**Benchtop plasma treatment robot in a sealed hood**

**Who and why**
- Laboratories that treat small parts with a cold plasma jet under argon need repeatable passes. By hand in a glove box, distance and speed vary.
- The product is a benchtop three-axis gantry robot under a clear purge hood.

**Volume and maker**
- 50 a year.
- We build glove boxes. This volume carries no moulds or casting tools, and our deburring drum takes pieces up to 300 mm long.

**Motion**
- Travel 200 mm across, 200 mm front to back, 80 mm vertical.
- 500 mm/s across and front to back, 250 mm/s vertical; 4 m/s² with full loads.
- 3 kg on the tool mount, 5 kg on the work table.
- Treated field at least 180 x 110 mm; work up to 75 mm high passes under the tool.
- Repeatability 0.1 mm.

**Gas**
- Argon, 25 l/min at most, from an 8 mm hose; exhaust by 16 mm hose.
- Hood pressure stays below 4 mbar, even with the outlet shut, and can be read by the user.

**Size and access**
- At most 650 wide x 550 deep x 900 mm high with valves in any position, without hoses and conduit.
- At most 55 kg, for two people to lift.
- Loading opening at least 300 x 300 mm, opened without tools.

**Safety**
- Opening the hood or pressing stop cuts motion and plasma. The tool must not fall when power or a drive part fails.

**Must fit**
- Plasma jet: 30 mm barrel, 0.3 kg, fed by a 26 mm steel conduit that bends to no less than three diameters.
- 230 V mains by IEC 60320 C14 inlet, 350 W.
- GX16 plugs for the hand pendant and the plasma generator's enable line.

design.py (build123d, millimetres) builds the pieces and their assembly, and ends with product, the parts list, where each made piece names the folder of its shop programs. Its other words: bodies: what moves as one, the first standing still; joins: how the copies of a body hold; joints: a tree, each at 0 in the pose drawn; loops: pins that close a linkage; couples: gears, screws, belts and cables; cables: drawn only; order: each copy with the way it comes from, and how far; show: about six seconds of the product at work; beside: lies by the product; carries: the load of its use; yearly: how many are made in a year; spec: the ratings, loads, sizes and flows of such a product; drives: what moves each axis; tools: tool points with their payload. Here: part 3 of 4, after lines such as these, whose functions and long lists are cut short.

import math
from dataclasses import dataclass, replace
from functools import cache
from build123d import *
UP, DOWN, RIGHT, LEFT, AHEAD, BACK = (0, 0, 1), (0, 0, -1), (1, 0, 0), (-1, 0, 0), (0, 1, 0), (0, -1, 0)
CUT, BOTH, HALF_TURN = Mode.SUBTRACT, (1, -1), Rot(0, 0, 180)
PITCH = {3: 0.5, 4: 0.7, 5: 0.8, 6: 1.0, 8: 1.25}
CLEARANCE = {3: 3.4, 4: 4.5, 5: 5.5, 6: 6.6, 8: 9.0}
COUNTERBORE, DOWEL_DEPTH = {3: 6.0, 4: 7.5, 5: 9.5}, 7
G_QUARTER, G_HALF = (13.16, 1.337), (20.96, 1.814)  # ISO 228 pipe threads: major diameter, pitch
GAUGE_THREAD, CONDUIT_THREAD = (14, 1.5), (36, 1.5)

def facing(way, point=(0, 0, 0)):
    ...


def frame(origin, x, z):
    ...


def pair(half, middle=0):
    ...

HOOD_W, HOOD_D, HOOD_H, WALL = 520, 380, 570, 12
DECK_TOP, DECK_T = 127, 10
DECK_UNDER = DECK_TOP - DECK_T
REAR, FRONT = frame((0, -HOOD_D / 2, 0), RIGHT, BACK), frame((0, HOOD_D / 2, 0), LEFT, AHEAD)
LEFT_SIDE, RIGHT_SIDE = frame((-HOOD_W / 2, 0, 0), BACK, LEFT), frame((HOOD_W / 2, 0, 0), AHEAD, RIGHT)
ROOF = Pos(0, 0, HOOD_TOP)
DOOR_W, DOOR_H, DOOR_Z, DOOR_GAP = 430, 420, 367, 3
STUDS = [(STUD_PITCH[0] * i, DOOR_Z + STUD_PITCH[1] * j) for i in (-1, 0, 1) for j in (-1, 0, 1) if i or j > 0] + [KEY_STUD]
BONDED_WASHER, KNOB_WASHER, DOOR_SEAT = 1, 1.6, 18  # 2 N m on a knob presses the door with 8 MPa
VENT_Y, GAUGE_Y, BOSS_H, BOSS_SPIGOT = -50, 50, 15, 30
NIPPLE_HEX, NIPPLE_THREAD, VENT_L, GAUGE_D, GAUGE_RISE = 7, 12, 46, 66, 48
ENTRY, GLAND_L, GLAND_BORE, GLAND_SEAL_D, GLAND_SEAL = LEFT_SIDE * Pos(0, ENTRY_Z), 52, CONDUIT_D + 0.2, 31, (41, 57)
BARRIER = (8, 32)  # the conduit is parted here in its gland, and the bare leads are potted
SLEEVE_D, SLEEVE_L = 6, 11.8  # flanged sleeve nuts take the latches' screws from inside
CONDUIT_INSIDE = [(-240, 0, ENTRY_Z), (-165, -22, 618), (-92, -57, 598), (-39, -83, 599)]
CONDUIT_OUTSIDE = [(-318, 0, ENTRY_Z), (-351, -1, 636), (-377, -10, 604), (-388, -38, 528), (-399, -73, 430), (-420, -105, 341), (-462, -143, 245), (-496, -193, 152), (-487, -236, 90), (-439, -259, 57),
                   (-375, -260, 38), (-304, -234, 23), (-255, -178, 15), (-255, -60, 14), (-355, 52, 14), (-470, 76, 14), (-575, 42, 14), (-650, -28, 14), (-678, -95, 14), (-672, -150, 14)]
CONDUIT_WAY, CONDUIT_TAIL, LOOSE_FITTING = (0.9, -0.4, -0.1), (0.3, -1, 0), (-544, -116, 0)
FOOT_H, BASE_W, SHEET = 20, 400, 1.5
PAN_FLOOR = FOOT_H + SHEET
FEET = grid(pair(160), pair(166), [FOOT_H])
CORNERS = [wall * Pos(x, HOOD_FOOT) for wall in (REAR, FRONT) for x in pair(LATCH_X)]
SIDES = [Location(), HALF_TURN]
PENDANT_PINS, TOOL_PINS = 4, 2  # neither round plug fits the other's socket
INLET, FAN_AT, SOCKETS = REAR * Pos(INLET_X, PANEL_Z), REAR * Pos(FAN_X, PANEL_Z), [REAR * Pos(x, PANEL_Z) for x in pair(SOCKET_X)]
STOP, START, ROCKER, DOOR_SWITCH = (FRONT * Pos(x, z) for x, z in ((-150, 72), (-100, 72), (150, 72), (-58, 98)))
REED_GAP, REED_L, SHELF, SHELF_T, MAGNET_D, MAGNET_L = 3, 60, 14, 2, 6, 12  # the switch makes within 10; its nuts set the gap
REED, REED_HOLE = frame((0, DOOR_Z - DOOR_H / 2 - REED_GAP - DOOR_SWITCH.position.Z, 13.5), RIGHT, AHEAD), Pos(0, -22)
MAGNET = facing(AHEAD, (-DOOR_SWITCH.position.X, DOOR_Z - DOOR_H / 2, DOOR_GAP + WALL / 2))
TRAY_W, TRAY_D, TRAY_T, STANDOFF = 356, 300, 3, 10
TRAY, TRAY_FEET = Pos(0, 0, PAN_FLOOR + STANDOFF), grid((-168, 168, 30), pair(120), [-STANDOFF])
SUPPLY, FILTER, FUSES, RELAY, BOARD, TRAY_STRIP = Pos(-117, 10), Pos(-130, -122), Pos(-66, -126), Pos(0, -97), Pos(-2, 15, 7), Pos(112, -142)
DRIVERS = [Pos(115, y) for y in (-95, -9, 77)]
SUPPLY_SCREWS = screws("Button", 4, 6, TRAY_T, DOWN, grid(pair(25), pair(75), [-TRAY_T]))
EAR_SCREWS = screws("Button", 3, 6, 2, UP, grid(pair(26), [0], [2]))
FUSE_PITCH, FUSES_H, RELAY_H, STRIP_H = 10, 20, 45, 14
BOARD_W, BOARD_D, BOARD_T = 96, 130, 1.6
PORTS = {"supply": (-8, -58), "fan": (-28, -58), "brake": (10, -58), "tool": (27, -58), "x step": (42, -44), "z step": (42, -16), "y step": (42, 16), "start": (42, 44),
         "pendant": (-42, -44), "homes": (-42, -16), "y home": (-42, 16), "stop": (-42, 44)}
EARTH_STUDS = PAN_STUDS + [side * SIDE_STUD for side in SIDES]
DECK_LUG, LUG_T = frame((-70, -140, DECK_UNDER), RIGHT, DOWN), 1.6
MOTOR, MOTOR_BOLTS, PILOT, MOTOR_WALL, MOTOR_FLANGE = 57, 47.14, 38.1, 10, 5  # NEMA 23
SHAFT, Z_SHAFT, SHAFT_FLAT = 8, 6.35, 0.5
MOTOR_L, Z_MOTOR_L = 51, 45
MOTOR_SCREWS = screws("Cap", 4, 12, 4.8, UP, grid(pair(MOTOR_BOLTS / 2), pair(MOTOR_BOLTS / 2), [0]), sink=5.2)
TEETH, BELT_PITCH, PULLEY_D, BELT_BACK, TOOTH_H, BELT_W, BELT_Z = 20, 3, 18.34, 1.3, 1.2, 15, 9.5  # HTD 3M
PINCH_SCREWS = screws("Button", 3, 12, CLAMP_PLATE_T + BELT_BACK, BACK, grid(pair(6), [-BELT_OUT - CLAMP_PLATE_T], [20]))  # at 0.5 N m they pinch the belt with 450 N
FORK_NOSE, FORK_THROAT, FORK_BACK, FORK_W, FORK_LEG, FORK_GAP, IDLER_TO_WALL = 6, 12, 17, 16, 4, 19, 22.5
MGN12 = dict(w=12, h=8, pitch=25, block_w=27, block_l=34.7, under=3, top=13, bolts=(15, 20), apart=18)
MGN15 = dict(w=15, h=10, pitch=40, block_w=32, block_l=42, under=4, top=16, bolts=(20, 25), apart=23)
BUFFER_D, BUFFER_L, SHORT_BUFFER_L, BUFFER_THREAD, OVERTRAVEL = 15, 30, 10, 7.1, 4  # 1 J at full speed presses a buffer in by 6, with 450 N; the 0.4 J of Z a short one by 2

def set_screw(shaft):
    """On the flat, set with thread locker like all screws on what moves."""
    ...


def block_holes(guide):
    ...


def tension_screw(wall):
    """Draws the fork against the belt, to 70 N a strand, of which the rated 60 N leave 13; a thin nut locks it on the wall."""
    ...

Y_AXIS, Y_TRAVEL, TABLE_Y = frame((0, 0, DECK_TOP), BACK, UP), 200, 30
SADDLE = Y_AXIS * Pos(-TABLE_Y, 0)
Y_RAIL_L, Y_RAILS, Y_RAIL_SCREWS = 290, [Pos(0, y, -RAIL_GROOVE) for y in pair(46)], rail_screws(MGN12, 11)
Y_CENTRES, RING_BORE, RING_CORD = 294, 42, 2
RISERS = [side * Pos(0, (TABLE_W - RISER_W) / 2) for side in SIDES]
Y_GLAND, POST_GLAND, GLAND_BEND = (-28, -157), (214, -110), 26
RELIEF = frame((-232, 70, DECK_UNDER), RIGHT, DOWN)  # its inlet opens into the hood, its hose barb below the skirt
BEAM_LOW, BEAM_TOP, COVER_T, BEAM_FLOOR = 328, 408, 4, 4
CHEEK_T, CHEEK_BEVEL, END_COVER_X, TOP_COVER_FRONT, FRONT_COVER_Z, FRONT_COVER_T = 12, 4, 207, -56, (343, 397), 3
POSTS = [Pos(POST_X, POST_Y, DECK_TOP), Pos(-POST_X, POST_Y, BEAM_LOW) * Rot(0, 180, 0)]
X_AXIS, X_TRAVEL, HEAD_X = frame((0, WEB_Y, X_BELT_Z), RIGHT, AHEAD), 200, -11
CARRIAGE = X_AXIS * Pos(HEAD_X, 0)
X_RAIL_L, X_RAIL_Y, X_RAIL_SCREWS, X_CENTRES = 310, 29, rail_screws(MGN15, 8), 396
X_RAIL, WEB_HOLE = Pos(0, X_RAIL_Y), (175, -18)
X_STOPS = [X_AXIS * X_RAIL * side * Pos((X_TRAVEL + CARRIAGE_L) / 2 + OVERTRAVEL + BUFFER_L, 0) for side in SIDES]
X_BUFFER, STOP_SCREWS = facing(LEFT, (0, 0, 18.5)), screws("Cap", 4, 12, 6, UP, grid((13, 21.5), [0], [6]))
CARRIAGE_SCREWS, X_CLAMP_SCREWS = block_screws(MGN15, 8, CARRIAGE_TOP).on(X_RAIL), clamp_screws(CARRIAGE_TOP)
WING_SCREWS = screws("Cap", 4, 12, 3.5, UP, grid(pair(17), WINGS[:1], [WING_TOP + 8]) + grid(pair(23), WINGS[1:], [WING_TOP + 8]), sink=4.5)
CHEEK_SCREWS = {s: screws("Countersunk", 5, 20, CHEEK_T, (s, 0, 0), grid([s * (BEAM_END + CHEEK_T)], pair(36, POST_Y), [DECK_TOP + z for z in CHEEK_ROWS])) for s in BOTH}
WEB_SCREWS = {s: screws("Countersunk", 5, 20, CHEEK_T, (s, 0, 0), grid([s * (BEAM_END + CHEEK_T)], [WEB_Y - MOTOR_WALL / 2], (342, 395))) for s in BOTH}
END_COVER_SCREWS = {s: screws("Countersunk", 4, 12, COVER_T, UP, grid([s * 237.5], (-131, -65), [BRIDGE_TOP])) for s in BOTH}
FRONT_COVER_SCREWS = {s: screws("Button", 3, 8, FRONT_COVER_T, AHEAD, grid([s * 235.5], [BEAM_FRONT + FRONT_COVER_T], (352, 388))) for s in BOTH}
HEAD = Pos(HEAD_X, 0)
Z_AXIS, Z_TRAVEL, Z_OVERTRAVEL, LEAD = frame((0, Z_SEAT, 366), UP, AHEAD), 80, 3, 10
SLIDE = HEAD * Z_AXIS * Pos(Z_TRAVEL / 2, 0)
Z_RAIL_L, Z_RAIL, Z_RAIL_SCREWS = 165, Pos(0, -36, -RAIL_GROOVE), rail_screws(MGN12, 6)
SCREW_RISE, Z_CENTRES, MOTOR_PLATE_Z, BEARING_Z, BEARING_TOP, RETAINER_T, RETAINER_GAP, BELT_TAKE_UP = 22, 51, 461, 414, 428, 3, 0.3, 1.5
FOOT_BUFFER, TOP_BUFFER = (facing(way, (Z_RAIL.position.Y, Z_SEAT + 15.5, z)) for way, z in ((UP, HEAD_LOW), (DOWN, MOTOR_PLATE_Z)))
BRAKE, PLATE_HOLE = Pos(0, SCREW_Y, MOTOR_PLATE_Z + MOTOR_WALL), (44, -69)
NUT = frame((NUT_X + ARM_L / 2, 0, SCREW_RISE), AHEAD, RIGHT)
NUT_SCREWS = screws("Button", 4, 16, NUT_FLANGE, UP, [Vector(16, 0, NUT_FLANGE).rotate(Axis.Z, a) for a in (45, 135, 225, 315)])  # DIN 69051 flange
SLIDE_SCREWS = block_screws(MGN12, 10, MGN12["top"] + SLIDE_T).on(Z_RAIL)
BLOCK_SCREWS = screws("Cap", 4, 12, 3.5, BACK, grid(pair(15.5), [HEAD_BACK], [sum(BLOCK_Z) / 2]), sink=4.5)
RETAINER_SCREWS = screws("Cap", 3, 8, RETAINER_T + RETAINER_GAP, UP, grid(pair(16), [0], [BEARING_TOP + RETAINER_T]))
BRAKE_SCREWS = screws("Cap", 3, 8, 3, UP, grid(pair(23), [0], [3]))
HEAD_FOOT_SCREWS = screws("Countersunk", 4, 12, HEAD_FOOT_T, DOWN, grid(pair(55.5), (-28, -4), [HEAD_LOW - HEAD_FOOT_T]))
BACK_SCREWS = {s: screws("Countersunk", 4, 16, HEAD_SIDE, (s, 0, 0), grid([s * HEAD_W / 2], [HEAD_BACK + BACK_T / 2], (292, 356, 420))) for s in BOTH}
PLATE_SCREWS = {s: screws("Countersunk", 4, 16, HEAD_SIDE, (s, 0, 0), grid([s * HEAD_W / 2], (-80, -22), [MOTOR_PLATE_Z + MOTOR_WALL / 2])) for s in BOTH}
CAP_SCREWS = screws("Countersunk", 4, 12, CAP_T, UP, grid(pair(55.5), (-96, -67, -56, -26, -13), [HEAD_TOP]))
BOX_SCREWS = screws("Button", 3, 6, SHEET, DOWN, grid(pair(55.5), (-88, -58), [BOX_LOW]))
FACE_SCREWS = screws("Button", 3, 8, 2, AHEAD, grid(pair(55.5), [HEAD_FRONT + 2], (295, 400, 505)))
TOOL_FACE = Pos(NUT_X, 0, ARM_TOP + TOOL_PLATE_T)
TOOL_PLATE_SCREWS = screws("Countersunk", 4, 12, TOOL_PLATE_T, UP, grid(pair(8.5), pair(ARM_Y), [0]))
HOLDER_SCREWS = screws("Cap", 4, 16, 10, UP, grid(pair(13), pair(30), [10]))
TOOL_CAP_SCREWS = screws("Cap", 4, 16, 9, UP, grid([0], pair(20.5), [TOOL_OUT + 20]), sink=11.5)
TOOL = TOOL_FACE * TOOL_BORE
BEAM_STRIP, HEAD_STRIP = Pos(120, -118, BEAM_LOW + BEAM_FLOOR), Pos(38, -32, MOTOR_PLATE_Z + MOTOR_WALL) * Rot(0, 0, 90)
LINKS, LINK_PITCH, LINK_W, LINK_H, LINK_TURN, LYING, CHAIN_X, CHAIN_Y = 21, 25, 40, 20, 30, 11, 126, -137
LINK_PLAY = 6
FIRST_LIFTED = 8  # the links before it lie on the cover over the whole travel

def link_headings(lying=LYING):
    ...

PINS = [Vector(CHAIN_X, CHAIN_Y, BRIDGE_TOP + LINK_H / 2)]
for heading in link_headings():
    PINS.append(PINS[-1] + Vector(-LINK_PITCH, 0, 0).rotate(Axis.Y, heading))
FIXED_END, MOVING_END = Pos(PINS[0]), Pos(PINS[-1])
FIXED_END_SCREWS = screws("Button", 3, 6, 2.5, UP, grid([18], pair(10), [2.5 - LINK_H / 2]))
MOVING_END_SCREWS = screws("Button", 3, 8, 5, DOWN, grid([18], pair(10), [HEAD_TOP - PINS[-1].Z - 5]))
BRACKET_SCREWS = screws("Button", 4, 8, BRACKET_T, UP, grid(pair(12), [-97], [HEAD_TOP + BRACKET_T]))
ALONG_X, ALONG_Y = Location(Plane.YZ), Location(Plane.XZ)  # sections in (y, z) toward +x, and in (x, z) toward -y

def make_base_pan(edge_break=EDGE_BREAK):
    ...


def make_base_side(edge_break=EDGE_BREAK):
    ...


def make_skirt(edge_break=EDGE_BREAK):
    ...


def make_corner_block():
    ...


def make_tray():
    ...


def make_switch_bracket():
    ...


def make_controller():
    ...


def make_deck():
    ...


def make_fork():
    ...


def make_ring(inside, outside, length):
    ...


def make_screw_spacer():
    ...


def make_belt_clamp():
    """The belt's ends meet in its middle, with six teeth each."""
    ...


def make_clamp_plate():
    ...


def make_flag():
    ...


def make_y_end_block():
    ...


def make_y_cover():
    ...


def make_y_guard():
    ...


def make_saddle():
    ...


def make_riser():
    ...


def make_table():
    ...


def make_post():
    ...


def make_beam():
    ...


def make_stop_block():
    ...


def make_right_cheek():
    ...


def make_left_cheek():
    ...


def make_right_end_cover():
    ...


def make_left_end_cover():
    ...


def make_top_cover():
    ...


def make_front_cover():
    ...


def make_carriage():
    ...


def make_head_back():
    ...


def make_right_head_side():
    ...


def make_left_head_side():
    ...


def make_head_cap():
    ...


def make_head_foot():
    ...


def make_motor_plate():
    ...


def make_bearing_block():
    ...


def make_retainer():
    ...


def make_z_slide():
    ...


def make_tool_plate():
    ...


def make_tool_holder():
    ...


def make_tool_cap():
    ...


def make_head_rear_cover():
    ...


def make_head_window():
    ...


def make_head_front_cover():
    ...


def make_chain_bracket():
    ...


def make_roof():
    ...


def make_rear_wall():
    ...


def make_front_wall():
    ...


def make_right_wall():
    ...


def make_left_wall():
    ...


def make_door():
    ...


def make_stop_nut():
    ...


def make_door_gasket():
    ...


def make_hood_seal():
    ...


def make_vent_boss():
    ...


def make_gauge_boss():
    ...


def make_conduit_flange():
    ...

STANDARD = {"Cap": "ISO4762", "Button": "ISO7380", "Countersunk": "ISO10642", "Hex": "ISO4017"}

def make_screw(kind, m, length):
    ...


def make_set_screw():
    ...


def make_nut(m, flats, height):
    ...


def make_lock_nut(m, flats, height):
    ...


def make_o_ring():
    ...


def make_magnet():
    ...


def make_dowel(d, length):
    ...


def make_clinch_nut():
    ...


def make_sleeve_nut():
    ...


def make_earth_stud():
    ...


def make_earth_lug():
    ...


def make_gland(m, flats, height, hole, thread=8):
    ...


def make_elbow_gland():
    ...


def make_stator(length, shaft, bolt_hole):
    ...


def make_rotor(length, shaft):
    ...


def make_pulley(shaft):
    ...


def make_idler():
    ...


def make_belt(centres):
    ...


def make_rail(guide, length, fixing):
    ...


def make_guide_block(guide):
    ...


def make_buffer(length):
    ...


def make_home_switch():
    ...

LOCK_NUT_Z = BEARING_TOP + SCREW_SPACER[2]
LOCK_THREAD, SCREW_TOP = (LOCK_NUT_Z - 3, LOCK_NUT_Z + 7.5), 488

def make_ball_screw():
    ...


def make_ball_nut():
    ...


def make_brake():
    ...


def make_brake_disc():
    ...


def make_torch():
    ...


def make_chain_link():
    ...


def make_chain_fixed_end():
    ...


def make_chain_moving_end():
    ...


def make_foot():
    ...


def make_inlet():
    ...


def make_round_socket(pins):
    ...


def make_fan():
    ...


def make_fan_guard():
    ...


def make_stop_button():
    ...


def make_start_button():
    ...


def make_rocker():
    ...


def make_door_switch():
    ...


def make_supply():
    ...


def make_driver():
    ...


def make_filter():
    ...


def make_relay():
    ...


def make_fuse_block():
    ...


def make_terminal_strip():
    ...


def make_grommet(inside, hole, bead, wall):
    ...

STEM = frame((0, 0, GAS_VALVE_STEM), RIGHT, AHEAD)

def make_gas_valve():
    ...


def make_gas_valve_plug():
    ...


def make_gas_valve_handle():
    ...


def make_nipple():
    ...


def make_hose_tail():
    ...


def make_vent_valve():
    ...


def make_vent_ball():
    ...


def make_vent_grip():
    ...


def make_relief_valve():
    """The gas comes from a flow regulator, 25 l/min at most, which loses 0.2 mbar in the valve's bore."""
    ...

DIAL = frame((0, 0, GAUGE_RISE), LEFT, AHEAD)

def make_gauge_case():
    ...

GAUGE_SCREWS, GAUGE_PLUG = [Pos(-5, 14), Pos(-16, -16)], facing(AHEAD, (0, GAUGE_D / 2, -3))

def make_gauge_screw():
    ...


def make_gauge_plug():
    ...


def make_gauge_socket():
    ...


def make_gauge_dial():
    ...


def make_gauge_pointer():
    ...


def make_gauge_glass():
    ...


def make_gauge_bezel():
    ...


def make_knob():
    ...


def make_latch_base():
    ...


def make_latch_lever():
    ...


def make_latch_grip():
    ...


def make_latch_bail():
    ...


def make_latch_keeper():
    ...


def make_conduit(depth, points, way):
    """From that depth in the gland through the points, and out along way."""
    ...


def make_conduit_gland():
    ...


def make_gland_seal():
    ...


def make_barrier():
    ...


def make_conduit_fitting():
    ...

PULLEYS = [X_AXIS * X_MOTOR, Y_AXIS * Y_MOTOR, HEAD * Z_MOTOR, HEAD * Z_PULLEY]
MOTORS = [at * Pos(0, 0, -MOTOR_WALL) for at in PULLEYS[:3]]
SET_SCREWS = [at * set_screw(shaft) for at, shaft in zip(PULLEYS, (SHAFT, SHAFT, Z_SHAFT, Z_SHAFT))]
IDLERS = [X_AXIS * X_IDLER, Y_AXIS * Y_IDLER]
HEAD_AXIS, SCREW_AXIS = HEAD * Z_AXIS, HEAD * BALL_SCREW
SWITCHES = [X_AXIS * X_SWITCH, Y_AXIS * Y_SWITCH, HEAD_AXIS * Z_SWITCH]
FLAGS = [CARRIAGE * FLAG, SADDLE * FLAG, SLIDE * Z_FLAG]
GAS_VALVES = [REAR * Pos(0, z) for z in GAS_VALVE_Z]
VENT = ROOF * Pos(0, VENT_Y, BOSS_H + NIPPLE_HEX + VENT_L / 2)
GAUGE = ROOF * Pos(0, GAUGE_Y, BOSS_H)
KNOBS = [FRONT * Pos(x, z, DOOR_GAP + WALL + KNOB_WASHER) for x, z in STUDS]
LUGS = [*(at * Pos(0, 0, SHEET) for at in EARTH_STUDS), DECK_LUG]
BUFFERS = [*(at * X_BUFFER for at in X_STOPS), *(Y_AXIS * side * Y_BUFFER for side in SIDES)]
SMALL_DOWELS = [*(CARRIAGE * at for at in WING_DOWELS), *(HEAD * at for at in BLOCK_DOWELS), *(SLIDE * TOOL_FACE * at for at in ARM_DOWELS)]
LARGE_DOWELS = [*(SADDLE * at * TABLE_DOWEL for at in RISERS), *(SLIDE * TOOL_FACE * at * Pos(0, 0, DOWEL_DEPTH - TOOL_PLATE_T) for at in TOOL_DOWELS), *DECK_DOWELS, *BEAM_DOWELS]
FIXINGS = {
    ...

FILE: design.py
    **{f"{hand} {what}": both[s] for hand, s in (("right", 1), ("left", -1))
       for what, both in (("cheek", CHEEK_SCREWS), ("web", WEB_SCREWS), ("end cover", END_COVER_SCREWS), ("front cover", FRONT_COVER_SCREWS))},
    "x rail": X_RAIL_SCREWS.on(X_AXIS * X_RAIL), "x tension": tension_screw(CHEEK_T).on(IDLERS[0]), "x stops": STOP_SCREWS.on(*X_STOPS),
    "carriage": CARRIAGE_SCREWS.on(CARRIAGE), "x clamp": X_CLAMP_SCREWS.on(CARRIAGE), "x pinch": PINCH_SCREWS.on(CARRIAGE), "wings": WING_SCREWS.on(CARRIAGE),
    "z rail": Z_RAIL_SCREWS.on(HEAD_AXIS * Z_RAIL), "bearing block": BLOCK_SCREWS.on(HEAD), "retainer": RETAINER_SCREWS.on(SCREW_AXIS),
    "brake": BRAKE_SCREWS.on(HEAD * BRAKE), "head strip": EAR_SCREWS.on(HEAD * HEAD_STRIP),
    **{f"{hand} {what}": both[s].on(HEAD) for hand, s in (("right", 1), ("left", -1)) for what, both in (("back", BACK_SCREWS), ("plate", PLATE_SCREWS))},
    "head foot": HEAD_FOOT_SCREWS.on(HEAD), "head cap": CAP_SCREWS.on(HEAD), "head rear": BOX_SCREWS.on(HEAD), "head front": FACE_SCREWS.on(HEAD),
    "bracket": BRACKET_SCREWS.on(HEAD), "moving end": MOVING_END_SCREWS.on(MOVING_END), "fixed end": FIXED_END_SCREWS.on(FIXED_END),
    "slide": SLIDE_SCREWS.on(SLIDE), "nut": NUT_SCREWS.on(SLIDE * NUT), "tool plate": TOOL_PLATE_SCREWS.on(SLIDE * TOOL_FACE),
    "tool holder": HOLDER_SCREWS.on(SLIDE * TOOL_FACE), "tool cap": TOOL_CAP_SCREWS.on(SLIDE * TOOL_FACE),
}
SCREW_SEATS, SCREW_NAMES = {}, {}
for key, s in FIXINGS.items():
    seats = SCREW_SEATS.setdefault((s.kind, s.m, s.length), [])
    SCREW_NAMES[key] = [f"{s.kind} screw M{s.m}x{s.length}-{len(seats) + k + 1}" for k in range(len(s.seats))]
    seats += s.seats


def each(piece, places):
    return [place * piece for place in places]


def fitted(*size):
    return each(make_screw(*size), SCREW_SEATS[size])


def under(key, depth):
    return [seat * Pos(0, 0, -depth) for seat in FIXINGS[key].seats]


def behind(key, sheet=0):
    """The far face of what the screws clamp."""
    return [at * Rot(180, 0, 0) for at in under(key, FIXINGS[key].grip + sheet)]


if __name__ == "__main__":
    assembly = Compound(children=[
        Location() * make_base_pan(),  # Base pan-1
        *each(make_base_side(), SIDES),  # Base side
        *each(make_skirt(), SIDES),  # Skirt
        *each(make_corner_block(), CORNERS),  # Corner block
        Location() * make_deck(),  # Deck-1
        TRAY * make_tray(),  # Electrics tray-1
        TRAY * BOARD * make_controller(),  # Controller board-1
        *each(make_foot(), map(Pos, FEET)),  # Foot
        INLET * make_inlet(),  # Mains inlet-1
        SOCKETS[0] * make_round_socket(PENDANT_PINS),  # Round socket-1
        SOCKETS[1] * make_round_socket(TOOL_PINS),  # Tool socket-1
        FAN_AT * make_fan(),  # Fan-1
        FAN_AT * make_fan_guard(),  # Fan guard-1
        STOP * make_stop_button(),  # Stop button-1
        START * make_start_button(),  # Start button-1
        ROCKER * make_rocker(),  # Mains switch-1
        DOOR_SWITCH * make_switch_bracket(),  # Switch bracket-1
        DOOR_SWITCH * REED * make_door_switch(),  # Door switch-1
        *each(make_nut(12, 17, 4), [DOOR_SWITCH * REED * Pos(0, 0, z - REED.position.Y) for z in (SHELF, SHELF - SHELF_T - 4)]),  # Panel nut M12
        DOOR_SWITCH * REED_HOLE * Pos(0, 0, -SHEET) * make_grommet(4.5, 8, 10, SHEET),  # Panel grommet-1
        TRAY * SUPPLY * make_supply(),  # Power supply-1
        TRAY * FILTER * make_filter(),  # Mains filter-1
        TRAY * FUSES * make_fuse_block(),  # Fuse block-1
        TRAY * RELAY * make_relay(),  # Stop relay-1
        *each(make_driver(), [TRAY * at for at in DRIVERS]),  # Stepper driver
        *each(make_terminal_strip(), [TRAY * TRAY_STRIP, BEAM_STRIP, HEAD * HEAD_STRIP]),  # Terminal strip
        *each(make_earth_stud(), EARTH_STUDS),  # Earth stud
        *each(make_earth_lug(), LUGS),  # Earth lug
        Pos(*POST_GLAND, BEAM_LOW) * make_grommet(9, 14, 15, BEAM_FLOOR),  # Beam grommet-1
        *each(make_grommet(4.5, 8, 9, MOTOR_WALL), [X_AXIS * Pos(*WEB_HOLE, -MOTOR_WALL), HEAD * Pos(*PLATE_HOLE, MOTOR_PLATE_Z)]),  # Web grommet
        facing(DOWN, (*Y_GLAND, DECK_UNDER)) * make_gland(12, 15, 22, 4),  # Small deck gland-1
        frame((*POST_GLAND, DECK_UNDER), RIGHT, DOWN) * make_elbow_gland(),  # Large deck gland-1
        RELIEF * make_relief_valve(),  # Relief valve-1

        *each(make_stator(MOTOR_L, SHAFT, 4), MOTORS[:2]),  # Stepper stator
        *each(make_rotor(MOTOR_L, SHAFT), MOTORS[:2]),  # Stepper rotor
        MOTORS[2] * make_stator(Z_MOTOR_L, Z_SHAFT, CLEARANCE[4]),  # Z stepper stator-1
        MOTORS[2] * make_rotor(Z_MOTOR_L, Z_SHAFT),  # Z stepper rotor-1
        MOTORS[1] * Pos(0, 0, 0.375 * RING_CORD) * make_o_ring(),  # Motor O-ring-1
        *each(make_pulley(SHAFT), PULLEYS[:2]),  # Pulley
        *each(make_pulley(Z_SHAFT), PULLEYS[2:]),  # Z pulley
        PULLEYS[0] * make_belt(X_CENTRES),  # X belt-1
        PULLEYS[1] * make_belt(Y_CENTRES),  # Y belt-1
        PULLEYS[2] * make_belt(Z_CENTRES),  # Z belt-1
        *each(make_fork(), IDLERS),  # Idler fork
        *each(make_idler(), IDLERS),  # Idler
        *each(make_ring(5, 6.9, FORK_GAP - 0.2), [at * Pos(0, 0, 0.1) for at in IDLERS]),  # Idler sleeve
        *each(make_dowel(5, 26), [at * Pos(0, 0, 0.5 - FORK_LEG) for at in IDLERS]),  # Idler pin
        *each(make_belt_clamp(), [CARRIAGE, SADDLE]),  # Belt clamp
        *each(make_clamp_plate(), [CARRIAGE, SADDLE]),  # Clamp plate
        *each(make_flag(), FLAGS),  # Home flag
        *each(make_home_switch(), SWITCHES),  # Home switch
        *each(make_stop_block(), X_STOPS),  # Stop block
        *each(make_buffer(BUFFER_L), BUFFERS),  # Buffer
        *each(make_buffer(SHORT_BUFFER_L), [HEAD * FOOT_BUFFER, HEAD * TOP_BUFFER]),  # Short buffer

        *each(make_rail(MGN12, Y_RAIL_L, Y_RAIL_SCREWS), [Y_AXIS * at for at in Y_RAILS]),  # Y rail
        *each(make_guide_block(MGN12), [SADDLE * at * Pos(x, 0) for at in Y_RAILS for x in pair(MGN12["apart"])]),  # Y guide block
        *each(make_y_end_block(), [Y_AXIS * side for side in SIDES]),  # Y end block
        Y_AXIS * make_y_cover(),  # Y cover-1
        *each(make_y_guard(), [Y_AXIS * side for side in SIDES]),  # Y guard
        SADDLE * make_saddle(),  # Saddle-1
        *each(make_riser(), [SADDLE * at for at in RISERS]),  # Riser
        SADDLE * make_table(),  # Table-1

        *each(make_post(), POSTS),  # Post
        Location() * make_beam(),  # Beam-1
        Location() * make_right_cheek(),  # Right cheek-1
        Location() * make_left_cheek(),  # Left cheek-1
        Location() * make_right_end_cover(),  # Right end cover-1
        Location() * make_left_end_cover(),  # Left end cover-1
        Location() * make_top_cover(),  # Beam top cover-1
        Location() * make_front_cover(),  # Beam front cover-1
        X_AXIS * X_RAIL * make_rail(MGN15, X_RAIL_L, X_RAIL_SCREWS),  # X rail-1
        *each(make_guide_block(MGN15), [CARRIAGE * X_RAIL * Pos(x, 0) for x in pair(MGN15["apart"])]),  # X guide block
        CARRIAGE * make_carriage(),  # X carriage-1

        HEAD * make_head_back(),  # Head back-1
        HEAD * make_right_head_side(),  # Right head side-1

        HEAD * make_left_head_side(),  # Left head side-1
        HEAD * make_head_cap(),  # Head cap-1
        HEAD * make_head_foot(),  # Head foot-1
        HEAD * make_head_rear_cover(),  # Head rear cover-1
        HEAD * make_head_window(),  # Head window-1
        HEAD * make_head_front_cover(),  # Head front cover-1
        HEAD * make_motor_plate(),  # Motor plate-1
        HEAD * make_bearing_block(),  # Bearing block-1
        SCREW_AXIS * make_retainer(),  # Bearing retainer-1
        SCREW_AXIS * make_ball_screw(),  # Ball screw-1
        *each(make_ring(8, 12.5, 7), [SCREW_AXIS * Pos(0, 0, BEARING_Z + z) for z in (0, 7)]),  # Thrust bearing inner
        *each(make_ring(12.6, 22, 7), [SCREW_AXIS * Pos(0, 0, BEARING_Z + z) for z in (0, 7)]),  # Thrust bearing outer
        SCREW_AXIS * Pos(0, 0, BEARING_TOP) * make_screw_spacer(),  # Screw spacer-1
        SCREW_AXIS * Pos(0, 0, LOCK_NUT_Z) * make_nut(8, 14, 6.5),  # Screw lock nut-1
        HEAD * BRAKE * make_brake(),  # Brake-1
        HEAD * BRAKE * make_brake_disc(),  # Brake disc-1
        HEAD_AXIS * Z_RAIL * make_rail(MGN12, Z_RAIL_L, Z_RAIL_SCREWS),  # Z rail-1
        *each(make_guide_block(MGN12), [SLIDE * Z_RAIL * Pos(x, 0) for x in pair(MGN12["apart"])]),  # Z guide block
        SLIDE * make_z_slide(),  # Z slide-1
        SLIDE * NUT * make_ball_nut(),  # Ball nut-1
        SLIDE * TOOL_FACE * make_tool_plate(),  # Tool plate-1
        SLIDE * TOOL_FACE * make_tool_holder(),  # Tool holder-1
        SLIDE * TOOL_FACE * make_tool_cap(),  # Tool cap-1
        SLIDE * TOOL * make_torch(),  # Plasma jet-1

        HEAD * make_chain_bracket(),  # Chain bracket-1
        FIXED_END * make_chain_fixed_end(),  # Chain fixed end-1
        MOVING_END * make_chain_moving_end(),  # Chain moving end-1
        *each(make_chain_link(), [Pos(pin) * Rot(0, 180 + heading, 0) for pin, heading in zip(PINS, link_headings())]),  # Chain link

        Pos(0, 0, DECK_TOP) * make_hood_seal(),  # Hood seal-1
        ROOF * make_roof(),  # Hood roof-1
        REAR * make_rear_wall(),  # Hood rear wall-1
        FRONT * make_front_wall(),  # Hood front wall-1
        LEFT_SIDE * make_left_wall(),  # Hood left wall-1
        RIGHT_SIDE * make_right_wall(),  # Hood right wall-1
        FRONT * make_door(),  # Door-1
        FRONT * make_door_gasket(),  # Door gasket-1
        FRONT * MAGNET * make_magnet(),  # Door magnet-1
        *each(make_knob(), KNOBS),  # Star knob
        *each(make_gas_valve(), GAS_VALVES),  # Gas valve
        *each(make_gas_valve_plug(), [at * STEM for at in GAS_VALVES]),  # Gas valve plug
        *each(make_gas_valve_handle(), [at * STEM for at in GAS_VALVES]),  # Gas valve handle
        ROOF * Pos(0, VENT_Y) * make_vent_boss(),  # Vent boss-1
        VENT * Pos(0, 0, -VENT_L / 2 - NIPPLE_HEX) * make_nipple(),  # Hex nipple-1
        VENT * Pos(0, 0, VENT_L / 2) * Rot(0, 0, 30) * make_hose_tail(),  # Hose tail-1
        VENT * make_vent_valve(),  # Vent valve-1
        VENT * make_vent_ball(),  # Vent valve ball-1
        VENT * make_vent_grip(),  # Vent valve grip-1
        ROOF * Pos(0, GAUGE_Y) * make_gauge_boss(),  # Gauge boss-1
        GAUGE * make_gauge_socket(),  # Gauge stem-1
        GAUGE * DIAL * make_gauge_case(),  # Gauge case-1
        GAUGE * DIAL * make_gauge_dial(),  # Gauge dial-1
        GAUGE * DIAL * make_gauge_pointer(),  # Gauge pointer-1
        GAUGE * DIAL * make_gauge_glass(),  # Gauge glass-1
        GAUGE * DIAL * Pos(0, 0, 15) * make_ring(GAUGE_D - 4, GAUGE_D, 1),  # Gauge gasket-1
        GAUGE * DIAL * make_gauge_bezel(),  # Gauge bezel-1
        *each(make_gauge_screw(), [GAUGE * DIAL * at for at in GAUGE_SCREWS]),  # Gauge case screw
        GAUGE * DIAL * GAUGE_PLUG * make_gauge_plug(),  # Gauge plug-1
        ENTRY * make_conduit_flange(),  # Conduit flange-1
        ENTRY * make_conduit_gland(),  # Conduit gland-1
        ENTRY * make_gland_seal(),  # Conduit gland seal-1
        ENTRY * make_barrier(),  # Conduit barrier-1
        Location() * make_conduit(BARRIER[1], CONDUIT_OUTSIDE, CONDUIT_TAIL),  # Conduit-1
        Location() * make_conduit(BARRIER[0], CONDUIT_INSIDE, CONDUIT_WAY),  # Inner conduit-1
        Pos(LOOSE_FITTING) * make_conduit_fitting(),  # Conduit fitting-1
        *each(make_latch_base(), CORNERS),  # Latch base
        *each(make_latch_lever(), CORNERS),  # Latch lever
        *each(make_latch_grip(), CORNERS),  # Latch grip
        *each(make_latch_bail(), CORNERS),  # Latch bail
        *each(make_latch_keeper(), CORNERS),  # Latch keeper

        *fitted("Button", 3, 6),  # Button screw M3x6
        *fitted("Button", 3, 8),  # Button screw M3x8
        *fitted("Button", 3, 12),  # Button screw M3x12
        *fitted("Button", 4, 6),  # Button screw M4x6
        *fitted("Button", 4, 8),  # Button screw M4x8
        *fitted("Button", 4, 10),  # Button screw M4x10
        *fitted("Button", 4, 16),  # Button screw M4x16
        *fitted("Button", 4, 25),  # Button screw M4x25
        *fitted("Button", 6, 35),  # Button screw M6x35
        *fitted("Button", 6, 40),  # Button screw M6x40
        *fitted("Cap", 3, 8),  # Cap screw M3x8
        *fitted("Cap", 3, 10),  # Cap screw M3x10
        *fitted("Cap", 3, 20),  # Cap screw M3x20
        *fitted("Cap", 4, 12),  # Cap screw M4x12
        *fitted("Cap", 4, 14),  # Cap screw M4x14
        *fitted("Cap", 4, 16),  # Cap screw M4x16
        *fitted("Cap", 4, 30),  # Cap screw M4x30
        *fitted("Cap", 5, 16),  # Cap screw M5x16
        *fitted("Cap", 5, 25),  # Cap screw M5x25
        *fitted("Countersunk", 3, 8),  # Countersunk screw M3x8
        *fitted("Countersunk", 3, 10),  # Countersunk screw M3x10
        *fitted("Countersunk", 3, 12),  # Countersunk screw M3x12
        *fitted("Countersunk", 4, 12),  # Countersunk screw M4x12
        *fitted("Countersunk", 4, 16),  # Countersunk screw M4x16
        *fitted("Countersunk", 5, 16),  # Countersunk screw M5x16
        *fitted("Countersunk", 5, 20),  # Countersunk screw M5x20
        *fitted("Hex", 4, 8),  # Hex screw M4x8
        *each(make_set_screw(), SET_SCREWS),  # Set screw M4x5
        *each(make_dowel(4, 12), [at * Pos(0, 0, -DOWEL_DEPTH) for at in SMALL_DOWELS]),  # Dowel 4x12
        *each(make_dowel(5, 12), [at * Pos(0, 0, -DOWEL_DEPTH) for at in LARGE_DOWELS]),  # Dowel 5x12
        *each(make_lock_nut(3, 5.5, 4), behind("inlet")),  # Lock nut M3
        *each(make_lock_nut(4, 7, 5), behind("fan") + [at * Pos(0, 0, SHEET + LUG_T) for at in EARTH_STUDS]),  # Lock nut M4
        *each(make_stop_nut(), [FRONT * Pos(at) for at in STUDS]),  # Stop nut
        *each(make_sleeve_nut(), behind("rear latches", WALL) + behind("front latches", WALL)),  # Sleeve nut M4
        *each(make_nut(4, 7, 3.2), [frame(at.position, AHEAD, DOWN) for at in behind("z motor")]),  # Nut M4
        *each(make_nut(4, 7, 2.2), [at * facing(LEFT, (IDLER_TO_WALL, 0, BELT_Z)) for at in IDLERS]),  # Thin nut M4
        *each(make_nut(8, 13, 6.8), [Pos(x, y, PAN_FLOOR) for x, y, _ in FEET]),  # Nut M8
        *each(make_nut(16, 19, 3), [at * Pos(0, 0, -SHEET - 3) for at in (*SOCKETS, START)]),  # Panel nut M16
        STOP * Pos(0, 0, -SHEET - 5) * make_nut(22, 27, 5),  # Panel nut M22-1
        *each(make_clinch_nut(), behind("side feet", SHEET) + behind("door switch", SHEET) + behind("drivers", TRAY_T)),  # Clinch nut M4
        *each(make_ring(4, 7.1, STANDOFF), [TRAY * facing(DOWN, (x, y, 0)) for x, y, _ in TRAY_FEET]),  # Standoff M4
        *each(make_ring(3, 4.2, STANDOFF), under("board", BOARD_T + STANDOFF)),  # Standoff M3
        *each(make_ring(4.5, 7, BONDED_WASHER), under("y motor", BONDED_WASHER)),  # Bonded washer M4
        *each(make_ring(5.7, 10, BONDED_WASHER), under("post feet", BONDED_WASHER)),  # Bonded washer M5
        *each(make_ring(6.7, 11, BONDED_WASHER), under("studs", BONDED_WASHER) + under("key stud", BONDED_WASHER)),  # Bonded washer M6
        *each(make_ring(6.4, DOOR_SEAT, KNOB_WASHER), [at * Pos(0, 0, -KNOB_WASHER) for at in KNOBS]),  # Nylon washer M6
    ])


# ---------------------------------------------------------------- product: pieces
def n(piece, first=1, last=None):
    return [f"{piece}-{k}" for k in range(first, (last or first) + 1)]


def ones(*pieces):
    return [f"{piece}-1" for piece in pieces]


def named(*keys):
    return [name for key in keys for name in SCREW_NAMES[key]]


def made(material, finish, *names):
    return {name: {"folder": name.lower().replace(" ", "_"), "material": material, "finish": finish} for name in names}


def bought(name, material, finish, grams, *threads):
    return {"bought": name, "material": material, "finish": finish, "grams": grams, **({"threads": list(threads)} if threads else {})}


def thread(male, size, zs, on=Location()):
    return {"male": male, "d": size[0], "pitch": size[1], "from": (on * Pos(0, 0, zs[0])).position, "to": (on * Pos(0, 0, zs[1])).position}


def tapped(m, zs, places):
    return [thread(False, (m, PITCH[m]), zs, at) for at in places]


SATIN, PALE, STEEL, STAINLESS, ALUMINIUM, BLACK = "#d9d8d4 anodised aluminium", "#ddd8d4 paint", "bearing steel 100Cr6", "stainless steel 304", "aluminium 6061-T6", "black plastic"
STEPPER = "stepper motor NEMA 23, flange tapped M4, 57 x 51, 8 mm shaft for 150 N radial, 1.8 deg, 1.0 N m, 24 V 2.8 A, IP65 with shaft seal"
Z_STEPPER, IDLER = "stepper motor NEMA 23, 57 x 45, 1.8 deg, 0.6 N m, 24 V 3 A, 1 mH", "toothed idler HTD 3M, 20 teeth, for 15 mm belt, on two sealed ball races, bore 5"
SCREW_UNIT, BRAKE_UNIT, THRUST = "ball screw 1210 with flanged nut, ends machined", "power-off brake 24 V 5 W, 0.4 N m", "angular-contact ball bearing 708, 8 x 22 x 7"
GAS_VALVE, VENT_VALVE, GAUGE_UNIT = "quarter-turn gas valve G1/4 with 8 mm barb", "brass ball valve DN15, G1/2, with lever", "capsule pressure gauge 63, -10 to +15 mbar, M14 x 1.5"
CONDUIT, BARRIER_GLAND = "strip-wound stainless conduit 26 with the tool's leads and gas line", "barrier gland M36 x 1.5 for conduit"
CHAIN, LATCH = "drag chain 15 x 30, R48, with end brackets", "adjustable toggle latch, 1 kN, with red grip"
PIECES = {
    **made("steel DC01", PALE, "Base pan", "Base side", "Skirt"),
    **made(ALUMINIUM, SATIN, "Corner block", "Deck", "Idler fork", "Belt clamp", "Clamp plate", "Y end block", "Saddle", "Riser", "Table", "Right cheek", "Left cheek", "Beam top cover", "Stop block", "X carriage",
           "Head back", "Right head side", "Left head side", "Head cap", "Head foot", "Motor plate", "Bearing block", "Z slide", "Tool plate", "Tool holder", "Tool cap"),
    **made("aluminium 6063-T6", SATIN, "Post", "Beam"),
    **made("aluminium 5052-H32", SATIN, "Electrics tray", "Y cover", "Y guard", "Right end cover", "Left end cover", "Beam front cover", "Head rear cover", "Head front cover", "Bearing retainer", "Chain bracket"),
    **made(STAINLESS, "stainless steel", "Home flag", "Switch bracket", "Stop nut"),
    **made("stainless steel 303", "stainless steel", "Screw spacer"),
    **made("acrylic", "clear", "Hood roof", "Hood rear wall", "Hood front wall", "Hood left wall", "Hood right wall", "Door", "Vent boss", "Gauge boss", "Conduit flange"),
    **made("acrylic", BLACK, "Head window"),
    **made("foam", "black rubber", "Hood seal"),
    **made("foam", "#e6dcda rubber", "Door gasket"),
    **made("FR4", "green plastic", "Controller board"),
    "Foot": bought("rubber machine foot 40 x 20 with M8 steel stud", "rubber", "black rubber", 40, thread(True, (8, PITCH[8]), (0, 11))),
    "Mains inlet": bought("IEC C14 mains inlet 250 V 10 A", "PA6 V0", BLACK, 15),
    "Round socket": bought(f"GX16 panel connector, {PENDANT_PINS} pins", "zinc", "chrome", 12, thread(True, (16, 1), (0, -12))),
    "Tool socket": bought(f"GX16 panel connector, {TOOL_PINS} pins", "zinc", "chrome", 12, thread(True, (16, 1), (0, -12))),
    "Fan": bought("fan 60 x 15, 24 V 2 W", "PBT-GF30", BLACK, 40),
    "Fan guard": bought("wire finger guard 60", STAINLESS, "chrome", 10),
    "Stop button": bought("latching emergency stop button 22 mm, 2 NC, 24 V 3 A", "PA6", "#c8202a plastic", 45, thread(True, (22, 1), (0, -14))),
    "Start button": bought("push button 16 mm, 2 NO, 24 V 1 A", "PA6", "green plastic", 12, thread(True, (16, 1), (0, -12))),
    "Mains switch": bought("rocker switch 250 V with 4 A circuit breaker as the fuse, snap-in", "PA6 V0", BLACK, 17),
    "Door switch": bought("two-channel safety reed switch M12 x 1, 2 NO, 24 V 0.5 A", "PBT-GF30", "grey plastic", 15, thread(True, (12, 1), (0, 4 - REED_L))),
    "Power supply": bought("enclosed power supply 230 V to 24 V 14.6 A 350 W", "aluminium 5052-H32", "aluminium", 760, *tapped(4, (-TRAY_T, -TRAY_T - 4), SUPPLY_SCREWS.seats)),
    "Mains filter": bought("potted mains filter 250 V 6 A", "PBT-GF30 V0", "grey plastic", 60),
    "Stop relay": bought("two-channel safety relay 24 V 2 W with monitored reset, 4 force-guided NO 6 A, screw flanges", "PA6 V0", "yellow plastic", 210),
    "Fuse block": bought("fuse block with return bar, 32 V, for four mini blade fuses: 3 x 4 A, 1 x 2 A", "PA6 V0", BLACK, 40),
    "Stepper driver": bought("microstep driver module DM542 with alarm output, 20 to 50 V, 4.2 A", ALUMINIUM, "dark grey paint", 230),
    "Terminal strip": bought("keyed plug-in terminal block, 2 rows of 8 ways at 5 mm, wired from above, 8 A", "PA6 V0", "green plastic", 18),
    "Earth stud": {"bought": "STUD M4x12"},
    "Earth lug": bought("twin ring terminal M4", "copper", "zinc steel", 2),
    "Panel grommet": bought("grommet 4.5 x 8", "rubber", "black rubber", 0.5),
    "Beam grommet": bought("grommet 9 x 14", "rubber", "black rubber", 1),
    "Web grommet": bought("sleeve grommet 4.5 x 8", "rubber", "black rubber", 1),
    "Small deck gland": bought("cable gland M12 x 1.5, IP68", "PA6", "grey plastic", 4, thread(True, (12, 1.5), (0, -8))),
    "Large deck gland": bought("cable gland M16 x 1.5 with swivel elbow 90 deg, IP68", "PA6", "grey plastic", 12, thread(True, (16, 1.5), (0, -8))),
    "Stepper stator": bought(STEPPER, "mild steel S235", "black paint", 500, *tapped(4, (0, -MOTOR_FLANGE), [Pos(s.position.X, s.position.Y) for s in MOTOR_SCREWS.seats])),
    "Stepper rotor": bought(STEPPER, "steel C45", "steel", 180),
    "Z stepper stator": bought(Z_STEPPER, "mild steel S235", "black paint", 400),
    "Z stepper rotor": bought(Z_STEPPER, "steel C45", "steel", 140),
    **{name: bought(f"timing pulley HTD 3M, 20 teeth, for 15 mm belt, bore {shaft}", ALUMINIUM, "aluminium", 14, *tapped(4, (0.3, -4.5), [set_screw(shaft)])) for name, shaft in (("Pulley", SHAFT), ("Z pulley", Z_SHAFT))},
    "Idler": bought(IDLER, ALUMINIUM, "aluminium", 12),
    "Idler sleeve": bought(IDLER, STEEL, "steel", 3),
    "X belt": bought("open-ended toothed belt HTD 3M-15, steel-corded polyurethane, cut 852 long", "TPU", "black rubber", 32),
    "Y belt": bought("open-ended toothed belt HTD 3M-15, steel-corded polyurethane, cut 648 long", "TPU", "black rubber", 24),
    "Z belt": bought("toothed belt HTD 162-3M-15", "rubber", "black rubber", 6),
    "Thrust bearing inner": bought(THRUST, STEEL, "steel", 4),
    "Thrust bearing outer": bought(THRUST, STEEL, "steel", 8),
    "Idler pin": {"bought": "ISO2338 5x26"},
    "Home switch": bought("slotted optical sensor 24 V, NPN, 5 mm slot", "PBT-GF30", BLACK, 4),
    "Buffer": bought("polyurethane stop buffer 15 x 30 with M4 steel stud", "TPU", "#c98a2a rubber", 8, thread(True, (4, PITCH[4]), (0, -6))),
    "Short buffer": bought("polyurethane stop buffer 15 x 10 with M4 steel stud", "TPU", "#c98a2a rubber", 4, thread(True, (4, PITCH[4]), (0, -6))),
    "Ball screw": bought(SCREW_UNIT, STEEL, "steel", 170, thread(True, (8, 1), LOCK_THREAD)),
    "Ball nut": bought(SCREW_UNIT, STEEL, "steel", 120),
    "Screw lock nut": bought("self-locking bearing nut M8 x 1", "steel C45", "blackened steel", 6, thread(False, (8, 1), (0, 6.5))),
    "Brake": bought(BRAKE_UNIT, "mild steel S235", "blackened steel", 150),
    "Brake disc": bought(BRAKE_UNIT, "mild steel S235", "steel", 20),
    "Plasma jet": bought("cold plasma jet head 30 mm, fed through its conduit", ALUMINIUM, "stainless steel", 300),
    "Chain fixed end": bought(CHAIN, "PA6-GF30", BLACK, 8),
    "Chain moving end": bought(CHAIN, "PA6-GF30", BLACK, 12),
    "Chain link": bought(CHAIN, "PA6-GF30", BLACK, 9),
    "Star knob": bought("star knob 40 with M6 steel bush", "PA6-GF30", BLACK, 20, *tapped(6, (0, 14), [Location()])),
    "Gas valve": bought(GAS_VALVE, STAINLESS, "chrome", 90, thread(True, G_QUARTER, (0, -WALL))),
    "Gas valve plug": bought(GAS_VALVE, STAINLESS, "stainless steel", 12),
    "Gas valve handle": bought(GAS_VALVE, "PA6", BLACK, 11),
    "Hex nipple": bought("hexagon nipple G1/2", STAINLESS, "chrome", 45, thread(True, G_HALF, (0, -NIPPLE_THREAD)), thread(True, G_HALF, (NIPPLE_HEX, NIPPLE_HEX + NIPPLE_THREAD))),
    "Hose tail": bought("hose tail G1/2 with 16 mm barb for the exhaust hose", STAINLESS, "chrome", 60, thread(True, G_HALF, (0, -NIPPLE_THREAD))),
    "Vent valve": bought(VENT_VALVE, "brass CW617N", "brass", 130, *[thread(False, G_HALF, (s * VENT_L / 2, s * (VENT_L / 2 - NIPPLE_THREAD - 1))) for s in BOTH]),
    "Vent valve ball": bought(VENT_VALVE, STAINLESS, "chrome", 45),
    "Vent valve grip": bought(VENT_VALVE, "PVC", "#1c2a96 plastic", 5),
    "Relief valve": bought("diaphragm relief valve, inlet G1/2, outlet barb 16 for the exhaust hose, opens at 2.5 mbar", "PP", "grey plastic", 18, thread(True, G_HALF, (0, -DECK_T))),
    "Gauge stem": bought(GAUGE_UNIT, "brass C360", "brass", 70, thread(True, GAUGE_THREAD, (0, -12))),
    "Gauge case": bought(GAUGE_UNIT, "steel DC01", "black paint", 50),
    "Gauge dial": bought(GAUGE_UNIT, ALUMINIUM, "white paint", 6),
    "Gauge pointer": bought(GAUGE_UNIT, ALUMINIUM, "black paint", 0.3),
    "Gauge glass": bought(GAUGE_UNIT, "glass", "clear", 16),
    "Gauge gasket": bought(GAUGE_UNIT, "rubber NBR", "black rubber", 0.5),
    "Gauge bezel": bought(GAUGE_UNIT, "steel DC01", "chrome", 12),
    "Gauge case screw": bought(GAUGE_UNIT, "steel DC01", "chrome", 0.4),
    "Gauge plug": bought(GAUGE_UNIT, "PA6", "white plastic", 0.3),
    "Conduit gland": bought(BARRIER_GLAND, "PA6", "white plastic", 60, thread(True, CONDUIT_THREAD, (0, -14))),
    "Conduit gland seal": bought(BARRIER_GLAND, "rubber NBR", "black rubber", 1),
    "Conduit barrier": bought("epoxy potting resin", "resin", "grey plastic", 15),
    "Conduit": bought(CONDUIT, STAINLESS, "stainless steel", 830),
    "Inner conduit": bought(CONDUIT + ", cut 590 long", STAINLESS, "stainless steel", 120),
    "Conduit fitting": bought("conduit end fitting", "zinc", "zinc steel", 70),
    "Latch base": bought(LATCH, "steel DC01", "chrome", 11),
    "Latch lever": bought(LATCH, "steel DC01", "chrome", 18),
    "Latch grip": bought(LATCH, "PVC", "#d0203c plastic", 3),
    "Latch bail": bought(LATCH, "steel DC01", "chrome", 8),
    "Latch keeper": bought("keeper plate for the toggle latch", "steel DC01", "chrome", 9),
    **{f"{kind} screw M{m}x{length}": {"bought": f"{STANDARD[kind]} M{m}x{length}", "finish": "stainless steel"} for kind, m, length in SCREW_SEATS},
    **{name: {"bought": size} for name, size in {
        "Set screw M4x5": "ISO4026 M4x5", "Dowel 4x12": "ISO2338 4x12", "Dowel 5x12": "ISO2338 5x12", "Lock nut M3": "ISO10511 M3", "Lock nut M4": "ISO10511 M4", "Nut M8": "ISO4032 M8",
        "Thin nut M4": "ISO4035 M4", "Nut M4": "ISO4032 M4", "Clinch nut M4": "CLINCH M4", "Standoff M4": "STANDOFF M4x10", "Standoff M3": "STANDOFF M3x10",
        "Motor O-ring": "ORING 42x2", "Door magnet": "MAGNET 6x12"}.items()},
    **{f"Bonded washer M{m}": bought(f"bonded sealing washer M{m}, steel with an NBR lip", "steel DC01", "zinc steel", grams) for m, grams in ((4, 0.2), (5, 0.4), (6, 0.5))},
    "Nylon washer M6": bought("wide nylon washer DIN 9021, 6.4 x 18 x 1.6", "PA6", "white plastic", 0.4),
    "Sleeve nut M4": bought("closed sleeve nut M4, barrel 6 x 11.8, head 12", STAINLESS, "stainless steel", 3, *tapped(4, (-SLEEVE_L, -2), [Location()])),
    "Panel nut M12": bought("panel nut M12 x 1", "brass C360", "chrome", 4, thread(False, (12, 1), (0, 4))),
    "Panel nut M16": bought("panel nut M16 x 1", "brass C360", "chrome", 3, thread(False, (16, 1), (0, 3))),
    "Panel nut M22": bought("panel nut M22 x 1", "PA6", BLACK, 2, thread(False, (22, 1), (0, 5))),
}
PIECES["Idler fork"]["threads"] = tapped(4, (FORK_BACK, FORK_THROAT), [ALONG_X * Pos(0, BELT_Z)])
for axis, guide, length, grams_a_metre, block_grams in (("X", MGN15, X_RAIL_L, 1060, 59), ("Y", MGN12, Y_RAIL_L, 650, 34), ("Z", MGN12, Z_RAIL_L, 650, 34)):
    unit = f"linear guide MGN{guide['w']}C, rail {length} with two blocks"
    PIECES[f"{axis} rail"] = bought(unit, STEEL, "steel", round(grams_a_metre * length / 1000))
    PIECES[f"{axis} guide block"] = bought(unit, STEEL, "steel", block_grams, *tapped(3, (0, -4), map(Pos, block_holes(guide))))

# ---------------------------------------------------------------- product: bodies and joints
LIFTED = range(FIRST_LIFTED, LINKS)
VALVES = ("fill valve", "sample valve", "bleed valve")


def link_body(k):
    return f"link {k + 1}" if k in LIFTED else "frame"


def link_bends(lying=LYING):
    headings = link_headings(lying)
    return {k: headings[k] - headings[k - 1] for k in LIFTED}


def joint(name, kind, on, at, **more):
    """A joint along the z of at, named as the body that it moves."""
    return {"name": name, "type": kind, "on": on, "moves": name, "at": at.position, "axis": at.z_axis.direction, **more}


BODIES = {
    "frame": ["Base pan-1"],
    "table": [*ones("Saddle", "Table"), *n("Riser", 1, 2), *n("Y guide block", 1, 4), *n("Dowel 5x12", 1, 2), "Belt clamp-2", "Clamp plate-2", "Home flag-2",
              *named("saddle", "y clamp", "y pinch", "y flag", "risers", "table")],
    "head": [*ones("X carriage", "Belt clamp", "Clamp plate", "Home flag", "Head back", "Right head side", "Left head side", "Head cap", "Head foot", "Head rear cover", "Head window", "Head front cover", "Motor plate",
                   "Bearing block", "Bearing retainer", "Brake", "Z rail", "Z stepper stator", "Z belt", "Chain bracket", "Chain moving end"),
             *n("X guide block", 1, 2), *n("Thrust bearing outer", 1, 2), *n("Dowel 4x12", 1, 4), *n("Short buffer", 1, 2), *n("Nut M4", 1, 4), "Web grommet-2", "Home switch-3", "Terminal strip-3",
             *named("carriage", "x clamp", "x pinch", "x flag", "wings", "z rail", "z motor", "z switch", "bearing block", "retainer", "brake", "head strip", "right back", "left back", "right plate", "left plate",
                    "head foot", "head cap", "head rear", "head front", "bracket", "moving end")],
    "slide": [*ones("Z slide", "Ball nut", "Tool plate", "Tool holder", "Tool cap", "Plasma jet"), *n("Z guide block", 1, 2), *n("Dowel 4x12", 5, 6), *n("Dowel 5x12", 3, 4), "Home flag-3",
              *named("slide", "nut", "z flag", "tool plate", "tool holder", "tool cap")],
    **{f"{axis} rotor": [f"Stepper rotor-{k}", f"Pulley-{k}", f"Set screw M4x5-{k}"] for k, axis in enumerate("xy", 1)},
    **{f"{axis} idler": [f"Idler-{k}"] for k, axis in enumerate("xy", 1)},
    "z rotor": ["Z stepper rotor-1", "Z pulley-1", "Set screw M4x5-3"],
    "z screw": [*ones("Ball screw", "Screw spacer", "Screw lock nut", "Brake disc"), *n("Thrust bearing inner", 1, 2), "Z pulley-2", "Set screw M4x5-4"],
    **{link_body(k): n("Chain link", k + 1) for k in LIFTED},
    **{name: [f"Gas valve plug-{k}", f"Gas valve handle-{k}"] for k, name in enumerate(VALVES, 1)},
    "vent valve": ones("Vent valve ball", "Vent valve grip"),
    **{f"knob {k}": n("Star knob", k) for k in range(1, 9)},
    "door": [*ones("Door", "Door magnet"), *n("Nylon washer M6", 1, 8)],  # the washers are loose on the studs
}
KNOB_OFF = 360 * 11
JOINTS = [
    {"name": "x", "type": "slide", "on": "frame", "moves": "head", "at": (CARRIAGE * X_RAIL * Pos(0, 0, 8)).position, "axis": RIGHT, "range": pair(X_TRAVEL / 2, -HEAD_X)},
    {"name": "y", "type": "slide", "on": "frame", "moves": "table", "at": (SADDLE * Pos(0, 0, 6)).position, "axis": AHEAD, "range": pair(Y_TRAVEL / 2, -TABLE_Y)},
    {"name": "z", "type": "slide", "on": "head", "moves": "slide", "at": (SLIDE * Z_RAIL * Pos(0, 0, 6)).position, "axis": UP, "range": [-Z_TRAVEL, 0]},
    joint("x rotor", "hinge", "frame", MOTORS[0]), joint("y rotor", "hinge", "frame", MOTORS[1]), joint("z rotor", "hinge", "head", MOTORS[2]),
    *[joint(f"{axis} idler", "hinge", "frame", at * Pos(0, 0, BELT_Z)) for axis, at in zip("xy", IDLERS)],
    joint("z screw", "hinge", "head", SCREW_AXIS * Pos(0, 0, BEARING_Z)),
    *[joint(link_body(k), "hinge", link_body(k - 1), facing(AHEAD, PINS[k]), range=[-bend - LINK_PLAY * (k > FIRST_LIFTED), LINK_TURN + LINK_PLAY - bend], limp=True) for k, bend in link_bends().items()],
    *[joint(name, "hinge", "frame", at * STEM, range=[0, 90], holds_by=[f"Gas valve-{k}", f"Gas valve plug-{k}"]) for k, (name, at) in enumerate(zip(VALVES, GAS_VALVES), 1)],
    joint("vent valve", "hinge", "frame", VENT * ALONG_X, range=[0, 90], holds_by=ones("Vent valve", "Vent valve ball")),
    *[joint(f"knob {k}", "screw", "frame", at, pitch=PITCH[6], range=[0, KNOB_OFF], comes_out=True) for k, at in enumerate(KNOBS, 1)],
    joint("door", "slide", "frame", FRONT * Pos(0, DOOR_Z, DOOR_GAP), range=[0, 40], comes_out=True, after={f"knob {k}": KNOB_OFF for k in range(1, 9)}),
]
COUPLES = [
    *[{"follows": f"{axis} rotor", "drive": axis, "between": [f"Belt clamp-{k}", f"Pulley-{k}"], "belt": f"{axis.upper()} belt-1"} for k, axis in enumerate("xy", 1)],
    *[{"follows": f"{axis} idler", "drive": f"{axis} rotor", "between": [f"Idler-{k}", f"Pulley-{k}"], "belt": f"{axis.upper()} belt-1"} for k, axis in enumerate("xy", 1)],
    {"follows": "z screw", "drive": "z", "ratio": -360 / LEAD, "between": ones("Ball screw", "Ball nut"), "unit": True},
    {"follows": "z rotor", "drive": "z screw", "between": n("Z pulley", 1, 2), "belt": "Z belt-1"},
]
JOINS = [
    # Acrylic is cemented; the sponge seals and the window are self-adhesive. Pipe threads are sealed with PTFE tape.
    *[[f"Hood {end} wall-1", f"Hood {side} wall-1", "glue"] for end in ("rear", "front") for side in ("left", "right")],
    *[[f"Hood {wall} wall-1", "Hood roof-1", "glue"] for wall in ("rear", "front", "left", "right")],
    *[[*ones(a, b), "glue"] for a, b in (("Vent boss", "Hood roof"), ("Gauge boss", "Hood roof"), ("Conduit flange", "Hood left wall"), ("Door gasket", "Hood front wall"), ("Hood seal", "Deck"), ("Head window", "Head rear cover"))],
    *[[copy, seat, "press"] for seat, copies in {
        "Base pan-1": [*n("Clinch nut M4", 7, 8), *n("Earth stud", 1, 2)], "Base side-1": [*n("Clinch nut M4", 1, 3), "Earth stud-3"], "Base side-2": [*n("Clinch nut M4", 4, 6), "Earth stud-4"],
        "Electrics tray-1": [*n("Standoff M3", 1, 6), *n("Standoff M4", 1, 6), *n("Clinch nut M4", 9, 14)],
        "Idler fork-1": ["Idler pin-1"], "Idler fork-2": ["Idler pin-2"], "Post-1": [*n("Dowel 5x12", 5, 6), "Dowel 5x12-9"], "Post-2": [*n("Dowel 5x12", 7, 8), "Dowel 5x12-10"],
        "X carriage-1": n("Dowel 4x12", 1, 2), "Riser-1": ["Dowel 5x12-1"], "Riser-2": ["Dowel 5x12-2"], "Tool plate-1": n("Dowel 5x12", 3, 4),
        "Bearing block-1": n("Dowel 4x12", 3, 4), "Z slide-1": n("Dowel 4x12", 5, 6), "Vent valve ball-1": ["Vent valve grip-1"]}.items() for copy in copies],
    [*ones("Mains switch", "Base pan"), "snap"],
    [*ones("Door magnet", "Door"), "glue"],
    # Studs and sleeve nuts are bedded in epoxy, which seals them and keeps them from turning; the gland's resin holds both conduits.
    *[[stud, "Hood front wall-1", "glue"] for stud in named("studs", "key stud")],
    *[[nut, f"Hood {end} wall-1", "glue"] for end, first in (("rear", 1), ("front", 5)) for nut in n("Sleeve nut M4", first, first + 3)],
    *[[copy, "Conduit gland-1", "glue"] for copy in ones("Conduit", "Conduit barrier", "Inner conduit")],
]


# ---------------------------------------------------------------- product: cables
def stations(corners, d, body="frame"):
    """Straight runs through the corners, joined by bends of a little over three diameters."""
    points = [Vector(c) for c in corners]
    ways = [(b - a).normalized() for a, b in zip(points, points[1:])]
    room = [(b - a).length * (0.97 if k in (0, len(ways) - 1) else 0.49) for k, (a, b) in enumerate(zip(points, points[1:]))]
    out = [[body, points[0], ways[0]]]
    for k, corner in enumerate(points[1:-1]):
        back = min(3.3 * d * math.tan(math.radians(ways[k].get_angle(ways[k + 1]) / 2)), room[k], room[k + 1])
        out += [[body, corner - ways[k] * back, ways[k]], [body, corner + ways[k + 1] * back, ways[k + 1]]]
    return out + [[body, points[-1], ways[-1]]]


def lead(d, colour, *corners, body="frame"):
    return {"d": d, "finish": f"{colour} plastic", "through": stations(corners, d, body)}


def loose_lead(d, colour, side, lift, end):
    """Out of the conduit's tail and along the floor."""
    z = d / 2 + lift
    return {"d": d, "finish": f"{colour} plastic", "through": [
        ["frame", Vector(CONDUIT_OUTSIDE[-1]) + Vector(side - 2, 8, lift / 2), CONDUIT_TAIL], ["frame", (-605 + side, -232 + side, z), (1, -0.6, 0)],
        ["frame", (-470, -260 + 1.5 * side, z), RIGHT], ["frame", (-365 - side, -226 + 1.5 * side, z), (1, 0.6, 0)], ["frame", (*end, d / 2), (0.6, 1, 0)]]}


def over(point, z):
    return point[0], point[1], z


def hop(d, colour, a, b, z):
    return lead(d, colour, a, over(a, z), over(b, z), b)


def spot(place, *point):
    return tuple((place * Pos(*point)).position)


def port(name, aside=0):
    return spot(TRAY * BOARD * Pos(PORTS[name]), aside, 0, BOARD_T)


def supply_screw(k):
    return spot(TRAY * SUPPLY, 9.5 * (k - 5), -100, 16)


def way_of(strip, k):
    return spot(strip, 5 * (k - 4.5), 0, STRIP_H)


def fuse(k, side=1):
    """The outlet of fuse k, or with side -1 the return bar beside it."""
    return spot(TRAY * FUSES, FUSE_PITCH * (k - 2.5), 13 * side, FUSES_H)


def relay_screw(k, row):
    return spot(TRAY * RELAY, 7.5 * (k - 4.5), 30 * row, RELAY_H)


def reed_lead(aside):
    """From the door switch down and in through the panel."""
    return [spot(DOOR_SWITCH * REED, aside, 0, -REED_L), *(spot(DOOR_SWITCH * REED_HOLE, aside, 0, z) for z in (REED.position.Z, -15))]


TWIN = ((-1.25, "red"), (1.25, "black"))
HARNESS_STRIP = TRAY * TRAY_STRIP
DRIVER_OF = dict(zip("xzy", (TRAY * at for at in DRIVERS)))
MOTOR_PLUGS = [spot(at, MOTOR / 2 + 4, 0, 5 - length) for at, length in zip(MOTORS, (MOTOR_L, MOTOR_L, Z_MOTOR_L))]
EARTH, PAN_EARTH, *SIDE_EARTHS, DECK_EARTH = (spot(at, 12, 0, 4) for at in LUGS)
